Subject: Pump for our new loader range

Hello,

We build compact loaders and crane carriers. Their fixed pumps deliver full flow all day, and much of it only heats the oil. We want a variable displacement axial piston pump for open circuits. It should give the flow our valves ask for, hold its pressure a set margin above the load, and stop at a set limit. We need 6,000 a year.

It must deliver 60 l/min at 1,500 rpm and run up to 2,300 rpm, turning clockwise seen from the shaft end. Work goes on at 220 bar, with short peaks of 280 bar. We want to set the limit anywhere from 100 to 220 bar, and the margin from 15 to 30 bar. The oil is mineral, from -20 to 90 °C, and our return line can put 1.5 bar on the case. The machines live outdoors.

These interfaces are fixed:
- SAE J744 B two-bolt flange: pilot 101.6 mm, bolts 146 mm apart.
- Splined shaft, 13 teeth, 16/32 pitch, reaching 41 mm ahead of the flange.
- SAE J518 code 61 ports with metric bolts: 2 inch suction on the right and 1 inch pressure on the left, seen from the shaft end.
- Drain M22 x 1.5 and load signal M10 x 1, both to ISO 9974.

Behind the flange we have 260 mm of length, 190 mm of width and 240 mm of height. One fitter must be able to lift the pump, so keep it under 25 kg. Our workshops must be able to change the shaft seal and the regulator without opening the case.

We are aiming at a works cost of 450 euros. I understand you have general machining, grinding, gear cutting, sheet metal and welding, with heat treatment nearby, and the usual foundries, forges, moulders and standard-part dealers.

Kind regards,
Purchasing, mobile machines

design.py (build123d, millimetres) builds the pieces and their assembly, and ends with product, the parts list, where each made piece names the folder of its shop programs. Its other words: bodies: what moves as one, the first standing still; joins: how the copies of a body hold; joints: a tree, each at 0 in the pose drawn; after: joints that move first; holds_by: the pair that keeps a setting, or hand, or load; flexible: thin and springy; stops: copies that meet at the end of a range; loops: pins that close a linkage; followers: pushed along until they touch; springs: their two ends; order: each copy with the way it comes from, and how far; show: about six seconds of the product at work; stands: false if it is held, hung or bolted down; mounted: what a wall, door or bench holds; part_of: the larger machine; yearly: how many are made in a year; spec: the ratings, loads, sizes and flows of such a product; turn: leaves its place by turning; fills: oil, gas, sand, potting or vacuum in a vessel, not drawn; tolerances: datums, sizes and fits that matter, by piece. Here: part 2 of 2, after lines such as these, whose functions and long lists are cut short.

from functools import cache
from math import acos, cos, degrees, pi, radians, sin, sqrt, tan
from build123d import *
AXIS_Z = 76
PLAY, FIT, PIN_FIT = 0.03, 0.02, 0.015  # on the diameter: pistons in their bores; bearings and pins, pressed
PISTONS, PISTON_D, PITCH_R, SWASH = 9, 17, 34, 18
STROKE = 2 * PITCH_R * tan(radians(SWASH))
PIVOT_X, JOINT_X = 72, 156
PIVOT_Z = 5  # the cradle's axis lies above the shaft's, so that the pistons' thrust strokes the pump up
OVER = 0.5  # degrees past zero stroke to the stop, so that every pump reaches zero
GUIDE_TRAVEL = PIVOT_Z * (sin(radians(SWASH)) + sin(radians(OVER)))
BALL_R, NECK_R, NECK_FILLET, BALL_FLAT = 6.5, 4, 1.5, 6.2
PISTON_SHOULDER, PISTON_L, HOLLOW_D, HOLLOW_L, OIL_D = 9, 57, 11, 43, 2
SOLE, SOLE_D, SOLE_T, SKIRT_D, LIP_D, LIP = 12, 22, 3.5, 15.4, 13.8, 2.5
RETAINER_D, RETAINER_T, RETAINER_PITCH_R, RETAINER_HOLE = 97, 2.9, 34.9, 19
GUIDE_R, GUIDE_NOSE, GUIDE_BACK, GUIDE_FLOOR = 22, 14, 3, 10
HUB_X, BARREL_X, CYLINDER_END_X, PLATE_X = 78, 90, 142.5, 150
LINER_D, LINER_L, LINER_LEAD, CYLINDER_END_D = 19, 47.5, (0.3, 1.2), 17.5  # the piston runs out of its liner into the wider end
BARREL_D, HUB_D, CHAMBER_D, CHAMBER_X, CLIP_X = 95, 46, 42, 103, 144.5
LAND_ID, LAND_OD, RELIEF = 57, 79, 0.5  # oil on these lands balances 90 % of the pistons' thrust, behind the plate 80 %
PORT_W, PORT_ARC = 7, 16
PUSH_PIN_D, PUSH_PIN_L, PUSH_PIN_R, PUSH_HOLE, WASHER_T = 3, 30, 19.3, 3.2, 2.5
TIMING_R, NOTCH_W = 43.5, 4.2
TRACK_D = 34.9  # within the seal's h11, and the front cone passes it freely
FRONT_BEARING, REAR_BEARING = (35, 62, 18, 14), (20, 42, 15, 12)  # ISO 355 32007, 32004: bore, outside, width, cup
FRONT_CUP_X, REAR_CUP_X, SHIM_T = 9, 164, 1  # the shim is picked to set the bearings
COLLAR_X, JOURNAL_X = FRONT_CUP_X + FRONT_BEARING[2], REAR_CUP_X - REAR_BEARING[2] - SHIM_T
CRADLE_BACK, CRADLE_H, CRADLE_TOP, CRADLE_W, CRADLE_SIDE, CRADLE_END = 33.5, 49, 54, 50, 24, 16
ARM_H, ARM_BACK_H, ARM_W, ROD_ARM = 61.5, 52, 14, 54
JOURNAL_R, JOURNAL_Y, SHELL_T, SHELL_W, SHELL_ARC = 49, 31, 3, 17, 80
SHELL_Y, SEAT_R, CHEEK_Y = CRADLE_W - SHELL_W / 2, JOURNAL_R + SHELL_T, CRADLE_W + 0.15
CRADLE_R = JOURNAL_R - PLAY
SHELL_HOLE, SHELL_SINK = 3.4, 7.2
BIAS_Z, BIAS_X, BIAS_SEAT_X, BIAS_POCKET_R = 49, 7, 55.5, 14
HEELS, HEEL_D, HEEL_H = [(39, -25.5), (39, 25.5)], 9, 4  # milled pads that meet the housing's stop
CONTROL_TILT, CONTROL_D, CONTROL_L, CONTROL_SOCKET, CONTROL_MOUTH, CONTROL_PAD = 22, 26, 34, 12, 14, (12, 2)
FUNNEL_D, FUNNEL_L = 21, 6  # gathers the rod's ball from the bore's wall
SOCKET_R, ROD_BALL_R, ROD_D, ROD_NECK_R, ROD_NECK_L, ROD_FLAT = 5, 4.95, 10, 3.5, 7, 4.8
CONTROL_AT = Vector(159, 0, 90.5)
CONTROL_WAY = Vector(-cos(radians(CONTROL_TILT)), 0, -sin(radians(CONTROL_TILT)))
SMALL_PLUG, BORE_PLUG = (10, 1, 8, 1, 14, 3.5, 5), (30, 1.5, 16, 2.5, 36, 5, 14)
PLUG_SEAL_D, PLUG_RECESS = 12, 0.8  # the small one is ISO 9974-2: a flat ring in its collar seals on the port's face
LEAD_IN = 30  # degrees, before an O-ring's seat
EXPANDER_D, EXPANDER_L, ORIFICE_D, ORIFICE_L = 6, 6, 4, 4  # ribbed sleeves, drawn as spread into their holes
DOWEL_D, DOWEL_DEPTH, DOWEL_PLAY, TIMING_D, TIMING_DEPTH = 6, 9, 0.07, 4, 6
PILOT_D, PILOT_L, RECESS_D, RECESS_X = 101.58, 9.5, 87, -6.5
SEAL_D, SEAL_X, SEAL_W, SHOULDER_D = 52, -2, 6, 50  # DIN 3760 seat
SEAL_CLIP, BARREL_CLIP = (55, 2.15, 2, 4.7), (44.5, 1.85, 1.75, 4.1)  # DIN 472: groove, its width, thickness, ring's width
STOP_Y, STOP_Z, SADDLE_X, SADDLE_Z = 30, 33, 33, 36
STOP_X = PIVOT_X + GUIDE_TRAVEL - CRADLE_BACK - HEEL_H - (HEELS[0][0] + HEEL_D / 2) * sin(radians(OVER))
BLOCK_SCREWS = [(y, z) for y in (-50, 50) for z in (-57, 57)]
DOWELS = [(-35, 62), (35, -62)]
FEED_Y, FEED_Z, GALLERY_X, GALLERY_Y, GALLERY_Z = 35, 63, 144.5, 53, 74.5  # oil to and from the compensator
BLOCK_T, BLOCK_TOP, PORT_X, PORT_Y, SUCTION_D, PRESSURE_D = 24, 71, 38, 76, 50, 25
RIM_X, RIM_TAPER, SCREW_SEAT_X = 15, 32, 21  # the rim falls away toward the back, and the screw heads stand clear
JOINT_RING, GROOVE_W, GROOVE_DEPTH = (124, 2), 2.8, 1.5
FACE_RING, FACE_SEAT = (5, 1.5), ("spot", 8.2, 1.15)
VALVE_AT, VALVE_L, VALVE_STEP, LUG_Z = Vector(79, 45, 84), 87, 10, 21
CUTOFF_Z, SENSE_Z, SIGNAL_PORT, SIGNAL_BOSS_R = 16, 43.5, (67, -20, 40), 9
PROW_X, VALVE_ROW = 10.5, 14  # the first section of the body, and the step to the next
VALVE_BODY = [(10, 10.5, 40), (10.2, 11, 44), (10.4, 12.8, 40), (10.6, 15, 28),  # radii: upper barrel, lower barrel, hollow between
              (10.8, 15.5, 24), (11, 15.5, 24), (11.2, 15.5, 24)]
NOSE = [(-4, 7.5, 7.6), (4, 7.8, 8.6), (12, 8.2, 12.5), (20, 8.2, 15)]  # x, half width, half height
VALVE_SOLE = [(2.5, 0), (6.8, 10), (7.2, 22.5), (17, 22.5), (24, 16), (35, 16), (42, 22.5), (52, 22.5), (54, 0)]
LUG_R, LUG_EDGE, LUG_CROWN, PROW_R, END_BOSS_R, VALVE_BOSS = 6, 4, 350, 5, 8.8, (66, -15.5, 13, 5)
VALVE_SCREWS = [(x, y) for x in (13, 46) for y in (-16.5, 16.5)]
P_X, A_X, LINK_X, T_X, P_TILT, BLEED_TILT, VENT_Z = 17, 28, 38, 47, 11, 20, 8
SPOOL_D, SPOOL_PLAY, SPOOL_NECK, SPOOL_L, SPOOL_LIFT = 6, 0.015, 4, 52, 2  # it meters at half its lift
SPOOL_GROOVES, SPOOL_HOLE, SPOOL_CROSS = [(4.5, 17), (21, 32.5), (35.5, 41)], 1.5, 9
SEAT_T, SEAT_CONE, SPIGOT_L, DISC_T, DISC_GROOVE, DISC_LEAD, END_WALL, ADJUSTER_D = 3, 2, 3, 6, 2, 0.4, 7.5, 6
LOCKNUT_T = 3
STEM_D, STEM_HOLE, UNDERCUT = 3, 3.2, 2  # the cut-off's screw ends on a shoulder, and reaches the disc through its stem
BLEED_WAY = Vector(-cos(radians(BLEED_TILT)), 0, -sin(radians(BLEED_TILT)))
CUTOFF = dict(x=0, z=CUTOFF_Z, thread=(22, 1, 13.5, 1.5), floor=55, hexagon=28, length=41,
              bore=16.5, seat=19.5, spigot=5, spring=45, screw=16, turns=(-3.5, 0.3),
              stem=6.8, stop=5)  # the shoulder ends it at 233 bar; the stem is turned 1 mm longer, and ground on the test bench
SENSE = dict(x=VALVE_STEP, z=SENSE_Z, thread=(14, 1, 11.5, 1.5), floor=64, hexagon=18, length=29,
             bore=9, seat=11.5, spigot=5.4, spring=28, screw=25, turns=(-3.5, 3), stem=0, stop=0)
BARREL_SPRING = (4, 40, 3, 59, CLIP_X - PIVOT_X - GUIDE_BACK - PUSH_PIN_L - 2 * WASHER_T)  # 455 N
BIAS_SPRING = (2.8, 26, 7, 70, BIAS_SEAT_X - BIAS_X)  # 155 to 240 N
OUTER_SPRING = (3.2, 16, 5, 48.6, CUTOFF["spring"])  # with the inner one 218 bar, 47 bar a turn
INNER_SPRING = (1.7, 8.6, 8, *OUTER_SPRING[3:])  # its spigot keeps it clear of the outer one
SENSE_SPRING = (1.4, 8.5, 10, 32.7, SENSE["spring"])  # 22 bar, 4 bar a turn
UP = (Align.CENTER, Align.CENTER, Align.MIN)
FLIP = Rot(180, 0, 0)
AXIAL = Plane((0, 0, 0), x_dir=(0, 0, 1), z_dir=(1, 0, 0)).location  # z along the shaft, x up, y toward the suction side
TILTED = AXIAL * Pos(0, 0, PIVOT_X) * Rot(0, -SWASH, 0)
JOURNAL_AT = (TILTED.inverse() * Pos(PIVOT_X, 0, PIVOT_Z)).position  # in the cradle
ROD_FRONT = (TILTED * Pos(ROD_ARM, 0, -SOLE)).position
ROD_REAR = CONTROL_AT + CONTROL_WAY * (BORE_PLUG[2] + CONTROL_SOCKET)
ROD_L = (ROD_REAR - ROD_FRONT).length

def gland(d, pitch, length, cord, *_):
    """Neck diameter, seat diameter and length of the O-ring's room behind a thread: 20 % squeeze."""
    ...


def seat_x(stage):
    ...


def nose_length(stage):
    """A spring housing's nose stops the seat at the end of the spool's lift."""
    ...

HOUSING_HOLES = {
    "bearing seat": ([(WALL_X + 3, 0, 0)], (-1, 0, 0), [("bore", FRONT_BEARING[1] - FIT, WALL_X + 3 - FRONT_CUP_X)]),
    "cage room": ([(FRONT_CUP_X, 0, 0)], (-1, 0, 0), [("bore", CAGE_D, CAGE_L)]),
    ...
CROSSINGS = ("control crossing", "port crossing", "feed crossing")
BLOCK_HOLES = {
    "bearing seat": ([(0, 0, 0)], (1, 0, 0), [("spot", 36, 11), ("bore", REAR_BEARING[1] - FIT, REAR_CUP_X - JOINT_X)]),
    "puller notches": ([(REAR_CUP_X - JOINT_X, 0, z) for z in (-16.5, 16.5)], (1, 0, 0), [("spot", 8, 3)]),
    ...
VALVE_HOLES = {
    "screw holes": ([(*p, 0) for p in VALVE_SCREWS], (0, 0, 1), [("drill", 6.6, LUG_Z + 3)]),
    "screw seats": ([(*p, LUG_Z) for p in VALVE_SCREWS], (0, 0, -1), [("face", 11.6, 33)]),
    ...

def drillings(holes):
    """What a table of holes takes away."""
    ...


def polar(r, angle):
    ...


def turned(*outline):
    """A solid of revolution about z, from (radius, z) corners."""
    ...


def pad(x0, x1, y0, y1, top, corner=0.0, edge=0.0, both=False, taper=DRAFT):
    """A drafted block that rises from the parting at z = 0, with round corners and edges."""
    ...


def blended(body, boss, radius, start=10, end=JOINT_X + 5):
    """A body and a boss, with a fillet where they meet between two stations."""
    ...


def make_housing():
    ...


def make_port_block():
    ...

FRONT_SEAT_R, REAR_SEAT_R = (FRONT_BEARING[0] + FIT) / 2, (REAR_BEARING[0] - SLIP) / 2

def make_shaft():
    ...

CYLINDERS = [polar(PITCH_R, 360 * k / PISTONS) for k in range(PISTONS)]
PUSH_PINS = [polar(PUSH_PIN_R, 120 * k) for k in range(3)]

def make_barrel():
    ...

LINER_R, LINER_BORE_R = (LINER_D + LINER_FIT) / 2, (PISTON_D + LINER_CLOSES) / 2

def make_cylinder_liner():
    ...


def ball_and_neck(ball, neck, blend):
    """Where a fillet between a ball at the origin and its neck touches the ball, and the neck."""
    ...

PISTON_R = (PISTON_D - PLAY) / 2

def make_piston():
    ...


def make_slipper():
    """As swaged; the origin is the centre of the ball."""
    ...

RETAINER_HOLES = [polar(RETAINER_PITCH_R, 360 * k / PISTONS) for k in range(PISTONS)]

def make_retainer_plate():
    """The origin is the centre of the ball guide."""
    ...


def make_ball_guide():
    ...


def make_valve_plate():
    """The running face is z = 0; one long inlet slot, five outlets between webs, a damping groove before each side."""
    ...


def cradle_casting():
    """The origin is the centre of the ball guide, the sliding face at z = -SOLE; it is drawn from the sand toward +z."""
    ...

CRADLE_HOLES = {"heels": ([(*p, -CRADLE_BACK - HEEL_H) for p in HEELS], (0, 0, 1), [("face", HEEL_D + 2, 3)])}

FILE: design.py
def make_cradle():
    with BuildPart() as cradle:
        add(cradle_casting())
        with BuildPart(mode=Mode.INTERSECT):
            with Locations(JOURNAL_AT):
                Cylinder(CRADLE_R, 2 * CRADLE_W, rotation=(90, 0, 0))
                Box(140, 2 * JOURNAL_Y, 2 * JOURNAL_R)
            split(bisect_by=Plane.XY.offset(-SOLE), keep=Keep.BOTTOM)
        with Locations((ROD_ARM, 0, -SOLE)):
            Sphere(SOCKET_R, mode=Mode.SUBTRACT)
        add(drillings(CRADLE_HOLES), mode=Mode.SUBTRACT)
    return cradle.part


CONTROL_R = (CONTROL_D - PLAY) / 2
CONTROL_PISTON = [(CONTROL_PAD[0] / 2, 0), (CONTROL_PAD[0] / 2 + CONTROL_PAD[1], CONTROL_PAD[1]), (CONTROL_R - 0.5, CONTROL_PAD[1]),
                  (CONTROL_R, CONTROL_PAD[1] + 1), (CONTROL_R, CONTROL_L - 1), (CONTROL_R - 0.5, CONTROL_L)]
FUNNEL = [(FUNNEL_D / 2, CONTROL_L), (CONTROL_MOUTH / 2, CONTROL_L - FUNNEL_L)]


def make_control_piston():
    with BuildPart() as piston:
        add(turned((0, 0), *CONTROL_PISTON, *FUNNEL, (CONTROL_MOUTH / 2, CONTROL_SOCKET), (0, CONTROL_SOCKET)))
        with Locations((0, 0, CONTROL_SOCKET)):
            Sphere(SOCKET_R, mode=Mode.SUBTRACT)
    return piston.part


def make_control_rod():
    on_ball, on_neck = ball_and_neck(ROD_BALL_R, ROD_NECK_R, NECK_FILLET)
    flat = (sqrt(ROD_BALL_R ** 2 - ROD_FLAT ** 2), -ROD_FLAT)
    with BuildPart() as rod:
        with BuildSketch(Plane.XZ):
            with BuildLine():
                ThreePointArc(flat, (ROD_BALL_R, 0), on_ball)
                RadiusArc(on_ball, on_neck, NECK_FILLET)
                Polyline(on_neck, (ROD_NECK_R, ROD_NECK_L), (ROD_D / 2, ROD_NECK_L + 4), (ROD_D / 2, ROD_L / 2), (0, ROD_L / 2),
                         (0, -ROD_FLAT), flat)
            make_face()
        revolve(axis=Axis.Z)
        mirror(about=Plane.XY.offset(ROD_L / 2))
    return rod.part


def side_boss(x, y, z, r):
    with BuildPart() as boss, Locations(Plane((x, 0, z), z_dir=(0, -1, 0))):
        Cone(r + 2, r, 2 - y, align=UP)
        fillet(boss.edges().sort_by(Axis.Y)[0], 3)
    return boss.part


def twin_barrels(x, upper, lower, hollow):
    """The section round both spools, with a hollow on each side that touches both rounds."""
    gap, reach = SENSE_Z - CUTOFF_Z, lower + hollow
    rise = (gap ** 2 + reach ** 2 - (upper + hollow) ** 2) / (2 * gap)
    centres = {side: Vector(x, side * sqrt(reach ** 2 - rise ** 2), CUTOFF_Z + rise) for side in (-1, 1)}
    near, far = ([centre + (Vector(x, 0, z) - centre).normalized() * hollow for z in (CUTOFF_Z, CUTOFF_Z + gap / 2, SENSE_Z)[::side]]
                 for side, centre in centres.items())
    runs = [near, [near[2], (x, 0, CUTOFF_Z - lower), far[0]], far, [far[2], (x, 0, SENSE_Z + upper), near[0]]]
    return Wire([Edge.make_three_point_arc(*run) for run in runs])


@cache
def valve_casting():
    """The compensator's outside as cast, parted at y = 0."""
    with BuildPart() as barrels:
        add(Solid.make_loft([twin_barrels(PROW_X + k * VALVE_ROW, *row) for k, row in enumerate(VALVE_BODY)]))
        fillet(barrels.faces().sort_by(Axis.X)[0].edges(), PROW_R)
    with BuildPart() as nose:
        for x, w, h in NOSE:
            with BuildSketch(Plane.YZ.offset(x)), Locations((0, CUTOFF_Z + h - w)):
                Ellipse(h, w, rotation=-90)
        loft()
    with BuildPart() as sole:
        with BuildSketch(Plane.XY.offset(LUG_Z + 3)) as plan:
            Polygon(*VALVE_SOLE, *[(x, -y) for x, y in VALVE_SOLE[-2:0:-1]], align=None)
            fillet(plan.vertices(), LUG_R)
        extrude(amount=30, dir=(0, 0, -1))
        with Locations(Pos(0, 0, LUG_Z + 2 - LUG_CROWN) * Plane.YZ.location):  # crowned, for draft
            Cylinder(LUG_CROWN, VALVE_L, align=UP, mode=Mode.INTERSECT)
        fillet(sole.faces().sort_by(Axis.Z)[-1].edges(), LUG_EDGE)
    body = barrels.part
    for boss, radius in ((side_boss(*SIGNAL_PORT, SIGNAL_BOSS_R), 3), (side_boss(*VALVE_BOSS), 2), (nose.part, 4), (sole.part, 3)):
        body = blended(body, boss, radius, start=-10)
    with BuildPart() as casting:
        with Locations(Pos(VALVE_STEP, 0, SENSE_Z) * AXIAL):
            Cylinder(END_BOSS_R, 12)
        add(Plane.XZ.location * pad(VALVE_STEP - 2, VALVE_L, 0, 60, 30, both=True), mode=Mode.INTERSECT)
        add(body)
        add(Plane.XZ.location * pad(-2, VALVE_L + 2, -2.2, 60, 30, both=True), mode=Mode.INTERSECT)
    return casting.part


def make_compensator_body():
    with BuildPart() as body:
        add(valve_casting())
        Box(VALVE_L, 60, 60, align=(Align.MIN, Align.CENTER, Align.MIN), mode=Mode.INTERSECT)
        add(drillings(VALVE_HOLES), mode=Mode.SUBTRACT)
    return body.part


SPOOL_R = (SPOOL_D - SPOOL_PLAY) / 2


def make_spool():
    """Outlet pressure reaches the end at z = 0 through the first groove; the second land meters."""
    with BuildPart() as spool:
        add(turned((0, 0), (SPOOL_R - 0.5, 0), (SPOOL_R, 0.5), (SPOOL_R, SPOOL_L - SPOOL_R), (0.7, SPOOL_L - 0.7), (0, SPOOL_L - 0.7)))
        for start, end in SPOOL_GROOVES:
            add(Pos(0, 0, start) * ring(SPOOL_NECK, SPOOL_D + 1, end - start), mode=Mode.SUBTRACT)
        Cylinder(SPOOL_HOLE / 2, SPOOL_CROSS + 1, align=UP, mode=Mode.SUBTRACT)
        with Locations((0, 0, SPOOL_CROSS)):
            Cylinder(0.5, SPOOL_D, rotation=(0, 90, 0), mode=Mode.SUBTRACT)
    return spool.part


def spring_seat(stage):
    r, spigot = stage["seat"] / 2, stage["spigot"] / 2
    return turned((0, SEAT_CONE), (SEAT_CONE, 0), (r, 0), (r, SEAT_T), (spigot, SEAT_T), (spigot - 0.5, SEAT_T + SPIGOT_L),
                  (0, SEAT_T + SPIGOT_L))


def spring_disc(stage):
    r, root, land = stage["bore"] / 2 - 0.05, stage["bore"] / 2 - 1.2, (DISC_T - DISC_GROOVE) / 2
    end = DISC_T + stage["stem"]
    stem = [(STEM_D / 2, DISC_T), (STEM_D / 2, end)] if stage["stem"] else []
    return turned((0, 0), (r, 0), (r, land), (root, land), (root, DISC_T - land), (r, DISC_T - land), (r, DISC_T - 0.8),
                  (r - 0.8, DISC_T), *stem, (0, end))


def spring_housing(stage):
    """The shoulder is z = 0, the thread points to -z."""
    (d, pitch, thread, _), (neck, _, neck_l) = stage["thread"], gland(*stage["thread"])
    nose, length, flat = nose_length(stage), stage["length"], stage["hexagon"] / 2
    hole = (STEM_HOLE if stage["stop"] else ADJUSTER_D) / 2
    with BuildPart() as housing:
        with BuildSketch():
            RegularPolygon(flat, 6, major_radius=False)
        extrude(amount=length)
        Cone(flat + length * tan(radians(60)), flat - 0.5, length, align=UP, mode=Mode.INTERSECT)
        add(turned((0, 0), (neck / 2, 0), (neck / 2, -neck_l), (d / 2, -neck_l), (d / 2, pitch - thread), (neck / 2, -thread),
                   (neck / 2, -nose), (0, -nose)))
        with Locations(Plane((0, 0, -nose), z_dir=(0, 0, -1))):
            CounterBoreHole(hole, stage["bore"] / 2, nose + length - END_WALL - stage["stop"])
            CounterSinkHole(hole, stage["bore"] / 2 + DISC_LEAD, counter_sink_angle=2 * LEAD_IN)
        if stage["stop"]:  # the screw's thread, and an undercut before the shoulder
            with Locations((0, 0, length - END_WALL - UNDERCUT)):
                Cylinder(ADJUSTER_D / 2, END_WALL + UNDERCUT + 1, align=UP, mode=Mode.SUBTRACT)
                Cylinder(ADJUSTER_D / 2 + 0.2, UNDERCUT, align=UP, mode=Mode.SUBTRACT)
    return housing.part


def make_cutoff_seat():
    return spring_seat(CUTOFF)


def make_sensing_seat():
    return spring_seat(SENSE)


def make_cutoff_disc():
    return spring_disc(CUTOFF)


def make_sensing_disc():
    return spring_disc(SENSE)


def make_cutoff_housing():
    return spring_housing(CUTOFF)


def make_sensing_housing():
    return spring_housing(SENSE)


def ring(bore, outside, length):
    return turned((bore / 2, 0), (outside / 2, 0), (outside / 2, length), (bore / 2, length))


def coil(wire, outside, coils, free, fitted):
    return ring(outside - 2 * wire, outside, fitted)


def make_barrel_spring():
    return coil(*BARREL_SPRING)


def make_bias_spring():
    return coil(*BIAS_SPRING)


def make_outer_cutoff_spring():
    return coil(*OUTER_SPRING)


def make_inner_cutoff_spring():
    return coil(*INNER_SPRING)


def make_sensing_spring():
    return coil(*SENSE_SPRING)


# Bought parts

def raceway(bore, outside, z):
    return 0.42 * outside + z * tan(radians(15))


def make_bearing_cup(bore, outside, width, cup):
    return turned((raceway(bore, outside, 0), 0), (outside / 2 - 0.8, 0), (outside / 2, 0.8), (outside / 2, cup),
                  (raceway(bore, outside, cup), cup))


def make_bearing_cone(bore, outside, width, cup):
    """Inner ring and the envelope of its rollers."""
    rib, first, last = (3 * bore + outside) / 8, 1.5, width - 3
    return turned((bore / 2, 0), (rib, 0), (rib, first), (raceway(bore, outside, first) - 0.02, first),
                  (raceway(bore, outside, last) - 0.02, last),
                  (rib + 3, last), (rib + 3, width), (bore / 2 + 1, width), (bore / 2, width - 1))


def make_cradle_shell():
    with BuildPart() as shell:
        with BuildSketch(Plane.YZ.rotated((0, -SHELL_ARC / 2, 0))), Locations((0, -JOURNAL_R - SHELL_T / 2)):
            Rectangle(SHELL_W, SHELL_T)
        revolve(axis=Axis.Y, revolution_arc=SHELL_ARC)
        with Locations((0, 0, 1 - JOURNAL_R)):
            CounterSinkHole(SHELL_HOLE / 2, SHELL_SINK / 2 + 1, counter_sink_angle=90)
    return shell.part


def make_shaft_seal():
    """A dust lip, and a short lip that the steel case backs against pressure; drawn free."""
    r, out = TRACK_D / 2 - 0.3, SEAL_D / 2 + 0.1
    return turned((r + 0.35, 0), (out, 0), (out, SEAL_W), (out - 2, SEAL_W), (out - 2, 2.5), (r + 3, 2.5), (r + 3, 5), (r + 1, 5),
                  (r, 4), (r, 3.6), (r + 1, 1.5), (r + 0.35, 0.5))


def make_circlip(groove, slot, thickness, width):
    r = groove / 2
    with BuildPart() as clip:
        with BuildSketch():
            Circle(r)
            with Locations((-0.2 * width, 0)):
                Circle(r - 0.8 * width, mode=Mode.SUBTRACT)
            with Locations(*[polar(r - 3.6, 180 + side * degrees(6.5 / (r - 3.6))) for side in (-1, 1)]):
                Circle(3)
                Circle(1.25, mode=Mode.SUBTRACT)
            Rectangle(groove, 8, align=(Align.MAX, Align.CENTER), mode=Mode.SUBTRACT)
        extrude(amount=thickness)
    return clip.part


def make_o_ring(bore, cord):
    with BuildPart() as o_ring:
        Torus((bore + cord) / 2, cord / 2)
    return o_ring.part


def with_socket(blank, top, key, depth):
    with BuildPart() as screw:
        add(blank)
        with BuildSketch(Plane.XY.offset(top)):
            RegularPolygon(key / 2, 6, major_radius=False)
        extrude(amount=-depth, mode=Mode.SUBTRACT)
    return screw.part


def make_plug(d, pitch, length, cord, collar, height, key):
    neck, _, neck_l = gland(d, pitch, length, cord)
    return with_socket(turned((0, -length), (neck / 2, -length), (d / 2, pitch - length), (d / 2, -neck_l), (neck / 2, -neck_l),
                              (neck / 2, 0), (collar / 2, 0), (collar / 2, height - 1), (collar / 2 - 1, height), (0, height)),
                       height, key, height + length / 4)


def plug_seal(thickness):
    return ring(gland(*SMALL_PLUG)[0], PLUG_SEAL_D, thickness)


def make_cap_screw(d, length, head, key):
    return with_socket(turned((0, -length), (d / 2 - 0.6, -length), (d / 2, 0.6 - length), (d / 2, 0), (head / 2, 0), (head / 2, 0.9 * d),
                              (head / 2 - 0.1 * d, d), (0, d)), d, key, 0.55 * d)


def make_set_screw(d, length, key):
    return with_socket(turned((0, -length), (d / 2 - 0.6, -length), (d / 2, 0.6 - length), (d / 2, -0.5), (d / 2 - 0.5, 0), (0, 0)), 0,
                       key, key)


def make_shell_screw():
    return with_socket(turned((0, -8), (1.5, -8), (1.5, -1.86), (3.36, 0), (0, 0)), 0, 2, 1.3)


def make_orifice():
    with BuildPart() as orifice:
        add(FLIP * make_pin(ORIFICE_D + PIN_FIT, ORIFICE_L))
        CounterBoreHole(0.3, 1, ORIFICE_L - 1)
    return orifice.part


def make_locknut():
    with BuildPart() as nut:
        with BuildSketch():
            RegularPolygon(5, 6, major_radius=False)
        extrude(amount=LOCKNUT_T)
        add(turned((ADJUSTER_D / 2, 0), (4.9, 0), (5.9, 0.6), (5.9, LOCKNUT_T - 0.6), (4.9, LOCKNUT_T), (ADJUSTER_D / 2, LOCKNUT_T)),
            mode=Mode.INTERSECT)
    return nut.part


def make_pin(d, length):
    return turned((0, 0), (d / 2 - 0.3, 0), (d / 2, 0.3), (d / 2, length - 0.3), (d / 2 - 0.3, length), (0, length))


LIFT = Pos(0, 0, AXIS_Z)
BLOCK, VALVE = LIFT * Pos(JOINT_X, 0, 0), LIFT * Pos(VALVE_AT)


def station(x, y=0.0, z=0.0):
    """A place whose z runs along the shaft, toward the port block."""
    return LIFT * Pos(x, y, z) * AXIAL


def on_stage(stage, x):
    return VALVE * Pos(x, 0, stage["z"]) * AXIAL


def in_hole(hole, depth=0.0):
    """A place in a hole, with z pointing out of it."""
    mouths, way, _ = hole
    return Plane(mouths[0], z_dir=-Vector(way)).offset(-depth).location


def disc_x(stage):
    return seat_x(stage) + SEAT_T + stage["spring"]


def screw_x(stage):
    return disc_x(stage) + DISC_T + stage["stem"] + stage["screw"]


STAGES = (CUTOFF, SENSE)
BALLS = [station(PIVOT_X) * Pos(x, y, x * tan(radians(SWASH))) for x, y in CYLINDERS]
PLUGS = [VALVE * in_hole(VALVE_HOLES[name]) for name in ("cut-off bore", "sensing bore", "signal port")]  # the signal line replaces the last
CONTROL = LIFT * in_hole(HOUSING_HOLES["control bore"])

if __name__ == "__main__":
    piston, slipper, shell, spool = make_piston(), make_slipper(), make_cradle_shell(), make_spool()
    liner, washer, face_ring = make_cylinder_liner(), ring(30.2, 41.8, WASHER_T), make_o_ring(*FACE_RING)
    expander, orifice = make_pin(EXPANDER_D + PIN_FIT, EXPANDER_L), make_orifice()
    assembly = Compound(children=[
        LIFT * make_housing(),  # Housing-1
        BLOCK * make_port_block(),  # Port block-1
        *[station(JOINT_X + SCREW_SEAT_X, *p) * make_cap_screw(12, 40, 18, 10) for p in BLOCK_SCREWS],  # Block screw
        *[station(JOINT_X - DOWEL_DEPTH, *p) * make_pin(DOWEL_D, 16) for p in DOWELS],  # Dowel
        station(JOINT_X + GROOVE_DEPTH / 2) * make_o_ring(*JOINT_RING),  # Joint O-ring-1
        station(JOINT_X + FACE_SEAT[2] / 2, FEED_Y, FEED_Z) * face_ring,  # Passage O-ring-1
        *[VALVE * Pos(x, 0, FACE_SEAT[2] / 2) * face_ring for x in (P_X, A_X, T_X)],  # Passage O-ring
        *[LIFT * in_hole(HOUSING_HOLES[name], EXPANDER_L) * expander for name in ("control gallery", *CROSSINGS)],  # Expander plug
        BLOCK * in_hole(BLOCK_HOLES["feed crossing"], EXPANDER_L) * expander,  # Expander plug-5
        VALVE * in_hole(VALVE_HOLES["link"], EXPANDER_L) * expander,  # Expander plug-6
        station(0) * make_shaft(),  # Shaft-1
        station(FRONT_CUP_X) * make_bearing_cup(*FRONT_BEARING),  # Front bearing cup-1
        station(FRONT_CUP_X) * make_bearing_cone(*FRONT_BEARING),  # Front bearing cone-1
        station(REAR_CUP_X) * FLIP * make_bearing_cup(*REAR_BEARING),  # Rear bearing cup-1
        station(REAR_CUP_X) * FLIP * make_bearing_cone(*REAR_BEARING),  # Rear bearing cone-1
        station(JOURNAL_X) * ring(20.1, 28, SHIM_T),  # Bearing shim-1
        station(SEAL_X) * make_shaft_seal(),  # Shaft seal-1
        station(SEAL_X - SEAL_CLIP[2]) * Rot(0, 0, -15) * make_circlip(*SEAL_CLIP),  # Seal circlip-1
        station(0) * make_barrel(),  # Barrel-1
        *[station(BARREL_X) * Pos(*p) * liner for p in CYLINDERS],  # Cylinder liner
        *[ball * piston for ball in BALLS],  # Piston
        *[ball * Rot(0, -SWASH, 0) * slipper for ball in BALLS],  # Slipper
        LIFT * TILTED * make_retainer_plate(),  # Retainer plate-1
        station(PIVOT_X) * make_ball_guide(),  # Ball guide-1
        *[station(PIVOT_X + GUIDE_BACK) * Pos(*p) * make_pin(PUSH_PIN_D, PUSH_PIN_L) for p in PUSH_PINS],  # Push pin
        *[station(x) * washer for x in (PIVOT_X + GUIDE_BACK + PUSH_PIN_L, CLIP_X - WASHER_T)],  # Support washer
        station(CLIP_X - WASHER_T - BARREL_SPRING[4]) * make_barrel_spring(),  # Barrel spring-1
        station(CLIP_X) * make_circlip(*BARREL_CLIP),  # Barrel circlip-1
        station(PLATE_X) * make_valve_plate(),  # Valve plate-1
        station(JOINT_X + TIMING_DEPTH, 0, TIMING_R) * FLIP * make_pin(TIMING_D, 10),  # Timing pin-1
        LIFT * TILTED * make_cradle(),  # Cradle-1
        *[station(PIVOT_X, y, PIVOT_Z) * shell for y in (-SHELL_Y, SHELL_Y)],  # Cradle shell
        *[station(PIVOT_X - JOURNAL_R - 0.24, y, PIVOT_Z) * make_shell_screw() for y in (-SHELL_Y, SHELL_Y)],  # Shell screw, thread lock
        station(BIAS_X, 0, BIAS_Z) * make_bias_spring(),  # Bias spring-1
        LIFT * Plane(ROD_FRONT, z_dir=ROD_REAR - ROD_FRONT).location * make_control_rod(),  # Control rod-1
        CONTROL * Pos(0, 0, -BORE_PLUG[2]) * FLIP * make_control_piston(),  # Control piston-1
        CONTROL * make_plug(*BORE_PLUG),  # Bore plug-1
        CONTROL * Pos(0, 0, -2) * make_o_ring(27, 2.5),  # Bore plug O-ring-1
        VALVE * make_compensator_body(),  # Compensator body-1
        *[VALVE * Pos(*p, LUG_Z) * make_cap_screw(6, 30, 10, 5) for p in VALVE_SCREWS],  # Compensator screw
        *[place * (make_plug(*SMALL_PLUG) - plug_seal(PLUG_RECESS)) for place in PLUGS],  # Gauge plug
        *[place * Pos(0, 0, -0.1) * plug_seal(SMALL_PLUG[3]) for place in PLUGS],  # Gauge plug seal
        *[VALVE * in_hole(VALVE_HOLES[name], depth) * orifice for name, depth in (("vent", 10.5), ("bleed", 14))],  # Orifice
        *[on_stage(s, s["x"] + SMALL_PLUG[2]) * spool for s in STAGES],  # Spool
        on_stage(CUTOFF, seat_x(CUTOFF)) * make_cutoff_seat(),  # Cutoff seat-1
        on_stage(SENSE, seat_x(SENSE)) * make_sensing_seat(),  # Sensing seat-1
        on_stage(CUTOFF, seat_x(CUTOFF) + SEAT_T) * make_outer_cutoff_spring(),  # Outer cutoff spring-1
        on_stage(CUTOFF, seat_x(CUTOFF) + SEAT_T) * make_inner_cutoff_spring(),  # Inner cutoff spring-1
        on_stage(SENSE, seat_x(SENSE) + SEAT_T) * make_sensing_spring(),  # Sensing spring-1
        on_stage(CUTOFF, disc_x(CUTOFF)) * make_cutoff_disc(),  # Cutoff disc-1
        on_stage(SENSE, disc_x(SENSE)) * make_sensing_disc(),  # Sensing disc-1
        on_stage(CUTOFF, disc_x(CUTOFF) + DISC_T / 2) * make_o_ring(14, 1.5),  # Cutoff disc O-ring-1
        on_stage(SENSE, disc_x(SENSE) + DISC_T / 2) * make_o_ring(6.5, 1.5),  # Sensing disc O-ring-1
        on_stage(CUTOFF, VALVE_L) * Rot(0, 0, 30) * make_cutoff_housing(),  # Cutoff housing-1
        on_stage(SENSE, VALVE_L) * Rot(0, 0, 30) * make_sensing_housing(),  # Sensing housing-1
        on_stage(CUTOFF, VALVE_L - 1.25) * make_o_ring(20, 1.5),  # Cutoff housing O-ring-1
        on_stage(SENSE, VALVE_L - 1.25) * make_o_ring(12, 1.5),  # Sensing housing O-ring-1
        on_stage(CUTOFF, screw_x(CUTOFF)) * make_cap_screw(ADJUSTER_D, CUTOFF["screw"], 10, 5),  # Cutoff screw-1
        on_stage(SENSE, screw_x(SENSE)) * make_set_screw(ADJUSTER_D, SENSE["screw"], 3),  # Sensing screw-1
        *[on_stage(s, VALVE_L + s["length"]) * make_locknut() for s in STAGES],  # Locknut
    ])


def made(name, material, finish, **more):
    return {name: {"folder": name.lower().replace(" ", "_"), "material": material, "finish": finish, **more}}


def point(place):
    return list(place.position)


def threaded(d, pitch, start, end, male=True):
    return [{"male": male, "d": d, "pitch": pitch, "from": [0, 0, start], "to": [0, 0, end]}]


def housing_threads(stage):
    d, pitch, length, _ = stage["thread"]
    return threaded(d, pitch, -gland(*stage["thread"])[2],
                    -length) + threaded(ADJUSTER_D, 1, stage["length"] - END_WALL, stage["length"], False)


def through_retainer(k):
    """The way of a piston out of its retainer hole: to the hole's middle, then along the shaft."""
    return [(LIFT * TILTED * Pos(*RETAINER_HOLES[k - 1], SOLE_T - SOLE + RETAINER_T / 2)).position - BALLS[k - 1].position, [-80, 0, 0]]


def in_cylinder(k):
    return station(CYLINDER_END_X - 2) * Pos(CYLINDERS[k])


def oil(bar, start, end, bore, **valve):
    return {"of": "mineral oil", "bar": bar, "in": point(start), "out": point(end), "bore": bore, **valve}


def copies(name, count):
    return [f"{name}-{k + 1}" for k in range(count)]


def put(names, way, travel):
    return {"put": [names] if isinstance(names, str) else names, "from": list(way), "travel": travel}


BLUE, REAR, FRONT, ABOVE = "#14529c paint", (1, 0, 0), (-1, 0, 0), (0, 0, 1)
BAR, SUCTION, OUTLET = 250, BLOCK * Pos(PORT_X, 3 - PORT_Y, 0), BLOCK * Pos(PORT_X, PORT_Y - 3, 0)
CENTRE, PIVOT = point(station(PIVOT_X)), point(station(PIVOT_X, 0, PIVOT_Z))
NORMAL = list(Plane(TILTED).z_dir)
NINE = range(1, PISTONS + 1)
NAMED_STAGES = [(1, "Cutoff", CUTOFF), (2, "Sensing", SENSE)]
FRONT_TAPER = {"bought": "taper roller bearing 32007, 35 x 62 x 18", "material": "bearing steel 100Cr6", "finish": "ground steel"}
REAR_TAPER = {**FRONT_TAPER, "bought": "taper roller bearing 32004, 20 x 42 x 15"}

product = {
    "name": "Variable displacement axial piston pump",
    "yearly": 6000,
    "part_of": "hydraulic drive",
    "stands": False,
    "mounted": ["Housing-1"],
    "pieces": {
        **made("Housing", "ductile iron", BLUE),  # its oil ways and control bore take outlet pressure
        **made("Port block", "ductile iron", BLUE, inside="cast iron"),
        **made("Compensator body", "ductile iron", BLUE),
        **made("Shaft", "alloy steel 42CrMo4", "blackened steel"),
        **made("Barrel", "alloy steel 42CrMo4", "steel"),
        **made("Cylinder liner", "bronze CuAl10", "bronze"),
        **made("Piston", "alloy steel 42CrMo4", "ground steel"),
        **made("Slipper", "bronze CuAl10", "bronze", set=True),
        **made("Retainer plate", "alloy steel 42CrMo4", "steel"),
        **made("Ball guide", "alloy steel 42CrMo4", "ground steel"),
        **made("Valve plate", "bronze CuAl10", "bronze"),
        **made("Cradle", "ductile iron GJS-600", "steel"),
        **made("Control piston", "case-hardening steel 16MnCr5", "ground steel"),
        **made("Control rod", "alloy steel 42CrMo4", "steel"),
        **made("Spool", "case-hardening steel 16MnCr5", "ground steel"),
        **made("Cutoff seat", "free-cutting steel 11SMnPb30", "steel"),
        **made("Sensing seat", "free-cutting steel 11SMnPb30", "steel"),
        **made("Cutoff disc", "free-cutting steel 11SMnPb30", "steel"),
        **made("Sensing disc", "free-cutting steel 11SMnPb30", "steel"),
        **made("Cutoff housing", "alloy steel 42CrMo4", "zinc-plated steel", threads=housing_threads(CUTOFF)),
        **made("Sensing housing", "alloy steel 42CrMo4", "zinc-plated steel", threads=housing_threads(SENSE)),
        **made("Barrel spring", "spring steel", "steel"),
        **made("Bias spring", "spring steel", "steel"),
        **made("Outer cutoff spring", "spring steel", "steel"),
        **made("Inner cutoff spring", "spring steel", "steel"),
        **made("Sensing spring", "spring steel", "steel"),
        "Front bearing cup": FRONT_TAPER,
        "Front bearing cone": FRONT_TAPER,
        "Rear bearing cup": REAR_TAPER,
        "Rear bearing cone": REAR_TAPER,
        "Cradle shell": {"bought": "composite bearing shell 98 x 104 x 17, steel back, lined with sintered bronze and PTFE, 140 MPa",
                         "material": "steel", "finish": "dark grey plastic"},
        "Bearing shim": {"bought": "shim ring 20 x 28 x 1, steel, DIN 988", "material": "steel", "finish": "steel"},
        "Support washer": {"bought": "support washer 30 x 42 x 2.5, hardened, DIN 988 S", "material": "spring steel", "finish": "steel"},
        "Shaft seal": {"bought": "rotary shaft seal 35 x 52 x 6, pressure type BABSL, FKM, 4 bar at 3000 rpm", "material": "rubber FKM",
                       "finish": "black rubber"},
        "Seal circlip": {"bought": "bore circlip DIN 472 52 x 2, groove 55 x 2.15", "material": "spring steel",
                         "finish": "blackened steel", "flexible": True},
        "Barrel circlip": {"bought": "bore circlip DIN 472 42 x 1.75, groove 44.5 x 1.85", "material": "spring steel",
                           "finish": "blackened steel", "flexible": True},
        "Push pin": {"bought": "hardened dowel pin 3 m6 x 30, steel, ISO 8734", "material": "bearing steel 100Cr6",
                     "finish": "ground steel"},
        "Timing pin": {"bought": "ISO2338 4x10"},
        "Dowel": {"bought": "ISO2338 6x16"},
        "Block screw": {"bought": "ISO4762 M12x40", "finish": BLUE},  # class 10.9, 110 N m
        "Compensator screw": {"bought": "ISO4762 M6x30", "finish": BLUE},
        "Shell screw, thread lock": {"bought": "ISO10642 M3x8"},
        "Cutoff screw": {"bought": "ISO4762 M6x16", "finish": "zinc-plated steel"},
        "Sensing screw": {"bought": "ISO4026 M6x25", "finish": "zinc-plated steel"},
        "Locknut": {"bought": "ISO4035 M6", "finish": "zinc-plated steel"},
        "Bore plug": {"bought": "O-ring screw plug M30x1.5, hexagon socket, 400 bar", "material": "steel", "finish": BLUE,
                      "threads": threaded(30, 1.5, -4, -16)},
        "Gauge plug": {"bought": "screw plug ISO 9974 M10x1, hexagon socket, 400 bar", "material": "steel", "finish": BLUE,
                       "threads": threaded(10, 1, -2, -8)},
        "Gauge plug seal": {"bought": "profile sealing ring DIN 3869 for M10x1, NBR", "material": "rubber NBR", "finish": "black rubber"},
        "Orifice": {"bought": "expanding restrictor insert 4 x 4, jet 0.6, 350 bar", "material": "stainless steel 303", "finish": "steel"},
        "Expander plug": {"bought": "ball expander sealing plug 6 x 6, 350 bar", "material": "steel", "finish": "steel"},
        "Joint O-ring": {"bought": "ORING 124x2"},  # all O-rings are NBR, 90 Shore A
        "Passage O-ring": {"bought": "ORING 5x1.5"},
        "Bore plug O-ring": {"bought": "ORING 27x2.5"},
        "Cutoff disc O-ring": {"bought": "ORING 14x1.5"},
        "Sensing disc O-ring": {"bought": "ORING 6.5x1.5"},
        "Cutoff housing O-ring": {"bought": "ORING 20x1.5"},
        "Sensing housing O-ring": {"bought": "ORING 12x1.5"},
    },
    "bodies": {
        "case": ["Housing-1"],
        # The barrel floats on its spline, and its spring keeps it on the valve plate
        "rotor": ["Shaft-1", "Front bearing cone-1", "Rear bearing cone-1", "Bearing shim-1", "Barrel-1", "Barrel spring-1",
                  "Barrel circlip-1", "Support washer-2", *copies("Cylinder liner", PISTONS)],
        "guide": ["Ball guide-1", *copies("Push pin", 3), "Support washer-1"],
        "cradle": ["Cradle-1"],
        "retainer": ["Retainer plate-1"],
        "rod": ["Control rod-1"],
        "control piston": ["Control piston-1"],
        **{f"piston {k}": [f"Piston-{k}"] for k in NINE},
        **{f"slipper {k}": [f"Slipper-{k}"] for k in NINE},
        **{f"spool {k}": [f"Spool-{k}", f"{name} seat-1"] for k, name, _ in NAMED_STAGES},  # only the spring holds these together
        **{f"disc {k}": [f"{name} disc-1", f"{name} disc O-ring-1"] for k, name, _ in NAMED_STAGES},
        **{f"adjuster {k}": [f"{name} screw-1"] for k, name, _ in NAMED_STAGES},
        **{f"locknut {k}": [f"Locknut-{k}"] for k in (1, 2)},
    },
    "joins": [
        ["Front bearing cup-1", "Housing-1", "press"], ["Rear bearing cup-1", "Port block-1", "press"],
        ["Front bearing cone-1", "Shaft-1", "press"], ["Shaft seal-1", "Housing-1", "press"], ["Timing pin-1", "Port block-1", "press"],
        *[[name, "Barrel-1", "press"] for name in copies("Cylinder liner", PISTONS)],
        ["Seal circlip-1", "Housing-1", "snap"], ["Barrel circlip-1", "Barrel-1", "snap"],
        # Expander plugs and orifices slide in, and are then spread
        *[[name, "Housing-1", "press"] for name in copies("Dowel", 2) + copies("Expander plug", 4)],
        ["Expander plug-5", "Port block-1", "press"],
        *[[name, "Compensator body-1", "press"] for name in ("Expander plug-6", *copies("Orifice", 2))],
    ],
    "joints": [  # pistons, slippers, spools and discs are also free to turn about their own axes
        {"name": "drive", "type": "hinge", "on": "case", "moves": "rotor", "at": CENTRE, "axis": REAR, "after": {"swash": 0}},
        {"name": "swash", "type": "hinge", "on": "case", "moves": "cradle", "at": PIVOT, "axis": [0, -1, 0], "range": [0, SWASH + OVER]},
        {"name": "guide", "type": "slide", "on": "rotor", "moves": "guide", "at": CENTRE, "axis": REAR, "range": [0, GUIDE_TRAVEL]},
        {"name": "retainer", "type": "turn-slide", "on": "cradle", "moves": "retainer", "at": CENTRE, "about": NORMAL,
         "axis": Plane(TILTED).x_dir, "range": {"slide": [-0.3, 0]}},
        {"name": "rod", "type": "ball", "on": "cradle", "moves": "rod", "at": point(LIFT * Pos(ROD_FRONT)),
         "axis": (ROD_REAR - ROD_FRONT).normalized(), "range": [-25, 25]},
        {"name": "control", "type": "slide", "on": "case", "moves": "control piston", "at": point(LIFT * Pos(ROD_REAR)),
         "axis": CONTROL_WAY, "range": [0, 15.5]},
        *[{"name": f"stroke {k}", "type": "slide", "on": "rotor", "moves": f"piston {k}", "at": point(ball), "axis": REAR,
           "range": [PIVOT_X + side * STROKE / 2 - ball.position.X for side in (-1, 1)]} for k, ball in zip(NINE, BALLS)],
        {"name": "slipper 1", "type": "slide", "on": "retainer", "moves": "slipper 1", "at": point(BALLS[0]), "axis": Plane(TILTED).x_dir,
         "range": [-2, 0.2]},
        *[{"name": f"slipper {k}", "type": "turn-slide", "on": "retainer", "moves": f"slipper {k}", "at": CENTRE, "about": NORMAL,
           "axis": (ball.position - Vector(CENTRE)).normalized(), "range": {"slide": [-2, 2], "turn": [-4.5, 4.5]}}
           for k, ball in zip(NINE, BALLS) if k > 1],
        *[joint for k, name, s in NAMED_STAGES for joint in (
            {"name": f"spool {k}", "type": "slide", "on": "case", "moves": f"spool {k}", "at": point(on_stage(s, LINK_X)), "axis": REAR,
             "range": [0, SPOOL_LIFT]},
            # Turned out, the disc stops and still seals; screw and locknut can be taken right off
            {"name": f"adjuster {k}", "type": "screw", "on": "case", "moves": f"adjuster {k}",
             "at": point(on_stage(s, VALVE_L + s["length"])), "axis": FRONT,
             "pitch": 1, "range": [360 * n for n in s["turns"]], "after": {f"locknut {k}": 360 * s["turns"][1]},
             "holds_by": [f"Locknut-{k}", f"{name} housing-1"]},
            {"name": f"locknut {k}", "type": "screw", "on": f"adjuster {k}", "moves": f"locknut {k}",
             "at": point(on_stage(s, VALVE_L + s["length"])), "axis": REAR,
             "pitch": 1, "range": [0, 360 * s["turns"][1]]},
            {"name": f"disc {k}", "type": "slide", "on": "case", "moves": f"disc {k}", "at": point(on_stage(s, disc_x(s))), "axis": FRONT,
             "range": s["turns"]},
        )],
    ],
    "loops": [
        {"between": ["guide", "retainer"], "type": "ball", "at": CENTRE},
        {"between": ["rod", "control piston"], "type": "ball", "at": point(LIFT * Pos(ROD_REAR))},
        *[{"between": [f"piston {k}", f"slipper {k}"], "type": "ball", "at": point(ball)} for k, ball in zip(NINE, BALLS)],
    ],
    "followers": [{"joint": f"disc {k}", "between": [f"{name} disc-1", f"{name} screw-1"], "toward": -1}
                  for k, name, _ in NAMED_STAGES],
    "stops": [
        {"joint": "swash", "at": 0, "between": ["Control piston-1", "Bore plug-1"]},
        {"joint": "swash", "at": SWASH + OVER, "between": ["Cradle-1", "Housing-1"]},
        *[{"joint": f"spool {k}", "at": 0, "between": [f"Spool-{k}", f"Gauge plug-{k}"]} for k in (1, 2)],
        *[{"joint": f"spool {k}", "at": SPOOL_LIFT, "between": [f"{name} seat-1", f"{name} housing-1"]} for k, name, _ in NAMED_STAGES],
        *[{"joint": f"disc {k}", "at": s["turns"][0], "between": [f"{name} disc-1", f"{name} housing-1"]} for k, name, s in NAMED_STAGES],
        {"joint": "adjuster 1", "at": 360 * CUTOFF["turns"][1], "between": ["Cutoff screw-1", "Cutoff housing-1"]},
    ],
    "springs": [
        {"copy": "Barrel spring-1", "from": ["guide", point(station(CLIP_X - WASHER_T - BARREL_SPRING[4]))],
         "to": ["rotor", point(station(CLIP_X - WASHER_T))]},
        {"copy": "Bias spring-1", "from": ["case", point(station(BIAS_X, 0, BIAS_Z))],
         "to": ["cradle", point(station(BIAS_SEAT_X, 0, BIAS_Z))]},
        *[{"copy": f"{name} spring-1", "from": [f"spool {k}", point(on_stage(s, seat_x(s) + SEAT_T))],
           "to": [f"disc {k}", point(on_stage(s, disc_x(s)))]}
          for k, name, s in ((1, "Outer cutoff", CUTOFF), (1, "Inner cutoff", CUTOFF), (2, "Sensing", SENSE))],
    ],
    "order": [
        {"put": ["Housing-1"]},
        put(["Expander plug-1", *copies("Dowel", 2)], REAR, 20),
        put(copies("Expander plug", 4)[1:], (0, 1, 0), 20),
        put("Front bearing cup-1", REAR, 170),
        {"put": copies("Cradle shell", 2), "path": [[30, 0, 0], [0, 0, -PIVOT_Z], [130, 0, 0]]},
        put(copies("Shell screw, thread lock", 2), REAR, 160),
        {"group": "shaft", "steps": [{"put": ["Shaft-1"]}, put("Front bearing cone-1", FRONT, 80)]},
        put("@shaft", REAR, 220),
        {"put": ["Bias spring-1"], "path": [[40, 0, 0], [0, 0, -10], [120, 0, 0]]},
        {"put": ["Cradle-1"], "path": [[20, 0, 0], [0, 0, -8.7], [130, 0, 0]]},
        {"put": ["Control rod-1"], "path": [Vector(NORMAL) * 1.6, CONTROL_WAY * -110]},  # guided by hand through the open case
        put("Control piston-1", -CONTROL_WAY, 70),
        put("Bore plug O-ring-1", -CONTROL_WAY, 20),
        put("Bore plug-1", -CONTROL_WAY, 30),
        *[{"group": f"piston {k}", "steps": [{"put": [f"Piston-{k}"]}, put(f"Slipper-{k}", -Vector(NORMAL), 20)]} for k in NINE],
        {"group": "pistons", "steps": [{"put": ["Retainer plate-1"]},
                                       *[{"put": [f"@piston {k}"], "path": through_retainer(k)} for k in NINE]]},
        {"group": "rotating group", "steps": [
            {"put": ["Barrel-1"]}, put(copies("Cylinder liner", PISTONS), FRONT, 80),
            put("Support washer-1", REAR, 60), put("Barrel spring-1", REAR, 60), put("Support washer-2", REAR, 20),
            put("Barrel circlip-1", REAR, 20), put(copies("Push pin", 3), FRONT, 40), put("Ball guide-1", FRONT, 20),
            put("@pistons", FRONT, 90)]},
        put("@rotating group", REAR, 130),
        put("Bearing shim-1", REAR, 30),
        put("Rear bearing cone-1", REAR, 30),

        {"group": "port block", "steps": [
            {"put": ["Port block-1"]}, put("Expander plug-5", ABOVE, 20), put(["Rear bearing cup-1", "Timing pin-1"], FRONT, 20),
            put("Valve plate-1", FRONT, 20), put(["Joint O-ring-1", "Passage O-ring-1"], FRONT, 20)]},
        put("@port block", REAR, 40),
        put(copies("Block screw", 4), REAR, 110),
        put("Shaft seal-1", FRONT, 60),
        put("Seal circlip-1", FRONT, 60),
        {"group": "compensator", "steps": [
            {"put": ["Compensator body-1"]}, put("Expander plug-6", (0, 0, -1), 20), put("Orifice-1", REAR, 60),
            put("Orifice-2", -BLEED_WAY, 50),
            put(copies("Spool", 2), FRONT, 80), put(copies("Gauge plug seal", 2), FRONT, 20), put(copies("Gauge plug", 2), FRONT, 25),
            put("Gauge plug seal-3", (0, -1, 0), 20), put("Gauge plug-3", (0, -1, 0), 20),
            put(["Cutoff seat-1", "Sensing seat-1"], REAR, 40), put(["Inner cutoff spring-1", "Sensing spring-1"], REAR, 40),
            put("Outer cutoff spring-1", REAR, 50),
            *[step for k, name, _ in NAMED_STAGES for step in (
                {"group": f"disc {k}", "steps": [{"put": [f"{name} disc-1"]}, put(f"{name} disc O-ring-1", REAR, 15)]},
                {"group": f"spring housing {k}",
                 "steps": [{"put": [f"{name} housing-1"]}, put(f"{name} housing O-ring-1", FRONT, 30), put(f"@disc {k}", FRONT, 60)]},
                {"group": f"adjuster {k}", "steps": [{"put": [f"{name} screw-1"]}, put(f"Locknut-{k}", FRONT, 25)]},
                put(f"@spring housing {k}", REAR, 70), put(f"@adjuster {k}", REAR, 35))],
            put(copies("Passage O-ring", 4)[1:], (0, 0, -1), 10)]},
        put("@compensator", ABOVE, 40),
        put(copies("Compensator screw", 4), ABOVE, 70),
    ],
    "show": [
        {"move": {"drive": 360, "swash": 0}, "seconds": 2, "steady": True},
        {"move": {"drive": 630, "spool 2": SPOOL_LIFT, "swash": SWASH}, "seconds": 1.5, "steady": True},
        {"move": {"drive": 810, "swash": SWASH}, "seconds": 1, "steady": True},
        {"move": {"drive": 1080, "spool 2": 0, "swash": 0}, "seconds": 1.5, "steady": True},
    ],
    "tolerances": {
        "Housing": {"general": "ISO 2768-mK", "datums": [[0, 60, 15], [-5, 0, PILOT_D / 2], [JOINT_X - 4, *DOWELS[0]]], "features": [
            {"at": [-5, 0, PILOT_D / 2], "size": [-0.03, 0.02]}, {"at": [SEAL_X + 3, 0, SEAL_D / 2], "size": "H8", "ra": 1.6},
            {"at": [FRONT_CUP_X + 5, FRONT_BEARING[1] / 2, 0], "size": "JS7", "position": 0.03},
            {"at": CONTROL_AT + CONTROL_WAY * CONTROL_L, "size": "H7", "ra": 0.8},
            {"at": [STOP_X, HEELS[0][1], HEELS[0][0]], "place": 0.05}, {"at": [JOINT_X, 0, -65], "place": 0.05},
            *[{"at": [JOINT_X - 4, *p], "size": "JS7", "position": 0.03} for p in DOWELS],
            *[{"at": [PIVOT_X - SEAT_R, side * (SHELL_Y + 5), PIVOT_Z], "size": "H7", "position": 0.05} for side in (-1, 1)],
            *[{"at": [SADDLE_X - 5, side * CHEEK_Y, PIVOT_Z], "place": 0.05} for side in (-1, 1)]]},
        "Port block": {"general": "ISO 2768-mK", "datums": [[0, 50, 0], [4, REAR_BEARING[1] / 2, 0], [4, *DOWELS[0]]], "features": [
            {"at": [4, REAR_BEARING[1] / 2, 0], "size": "JS7", "position": 0.03},
            *[{"at": [4, *p], "size": "H7", "position": 0.03} for p in DOWELS]]},
        "Cradle": {"general": "ISO 2768-mK", "datums": [[0, PITCH_R, -SOLE]], "features": [
            {"at": [0, PITCH_R, -SOLE], "place": 0.02, "ra": 0.2},
            *[{"at": JOURNAL_AT + (0, side * SHELL_Y, -CRADLE_R), "size": "h7", "position": 0.05, "ra": 0.4} for side in (-1, 1)],
            *[{"at": [0, side * CRADLE_W, -CRADLE_BACK], "place": 0.05} for side in (-1, 1)],
            *[{"at": heel, "place": 0.05} for heel in CRADLE_HOLES["heels"][0]]]},
        "Compensator body": {"general": "ISO 2768-mK", "datums": [[A_X, 10, 0]],
                             "features": [{"at": [LINK_X - 5, SPOOL_D / 2, s["z"]], "size": "H6", "ra": 0.2} for s in STAGES]},
        "Control piston": {"general": "ISO 2768-mK", "features": [{"at": [CONTROL_R, 0, CONTROL_L / 2], "size": "h6", "ra": 0.4}]},
        "Shaft": {"general": "ISO 2768-mK", "features": [
            {"at": [r, 0, x], "size": size, "ra": 0.4}
            for r, x, size in ((TRACK_D / 2, 2, "h8"), (FRONT_SEAT_R, FRONT_CUP_X + 5, "js6"), (REAR_SEAT_R, JOINT_X, "h5"))]},
        "Barrel": {"general": "ISO 2768-fH", "datums": [[LAND_OD / 2 - 1, 0, PLATE_X]],
                   "features": [{"at": [*p, CHAMBER_X], "size": "JS6", "position": 0.05, "ra": 0.8} for p in CYLINDERS]},
        "Cylinder liner": {"general": "ISO 2768-fH", "features": [{"at": [LINER_R, 0, LINER_L / 2], "size": "js6", "ra": 0.8},
                                                                  {"at": [LINER_BORE_R, 0, LINER_L / 2], "size": "H5", "ra": 0.2}]},
        "Piston": {"general": "ISO 2768-mK", "features": [{"at": [PISTON_R, 0, PISTON_L / 2], "size": "h5", "ra": 0.2}]},
        "Spool": {"general": "ISO 2768-fH", "features": [{"at": [SPOOL_R, 0, 3], "size": "h5", "ra": 0.2}]},
    },
    "fills": [{"in": "Housing-1", "of": "mineral oil", "litres": 0.7}],
    "spec": {
        "size": [274, 171, 215], "grams": 21000, "rpm": 2600, "celsius": [-20, 90],
        "mates": [["Housing-1", "SAE B pump"], ["Housing-1", "M22x1.5"],
                  ["Port block-1", "flange port 2", point(BLOCK * Pos(PORT_X, -PORT_Y, 0)), [0, -1, 0]],
                  ["Port block-1", "flange port 1", point(BLOCK * Pos(PORT_X, PORT_Y, 0)), [0, 1, 0]]],
        "loads": [{"joint": "drive", "newton_metres": 179}, {"in": "Housing-1", "bar": 2},  # the case; outlet pressure is in its oil ways only
                  {"on": "Bore plug-1", "newtons": round(BAR * pi * gland(*BORE_PLUG)[1] ** 2 / 40), "way": list(-CONTROL_WAY)},
                  *[{"in": name, "bar": BAR} for name in ("Port block-1", "Barrel-1", "Compensator body-1")]],
        "work": [{"drive": "drive", "by": "motor", "out": "stroke 1", "travel": round(STROKE, 1),
                  "newtons": round(BAR * pi * PISTON_D ** 2 / 40), "rated": 179000}],
        "flows": [oil(1, SUCTION, in_cylinder(2), PORT_W - 1), oil(BAR, in_cylinder(7), OUTLET, PORT_W - 1),
                  *[oil(BAR, OUTLET, CONTROL * Pos(10, 0, -BORE_PLUG[2] - 1), 1, open={f"spool {k}": SPOOL_LIFT},
                        shut={f"spool {k}": 0}) for k in (1, 2)]],
    },
}
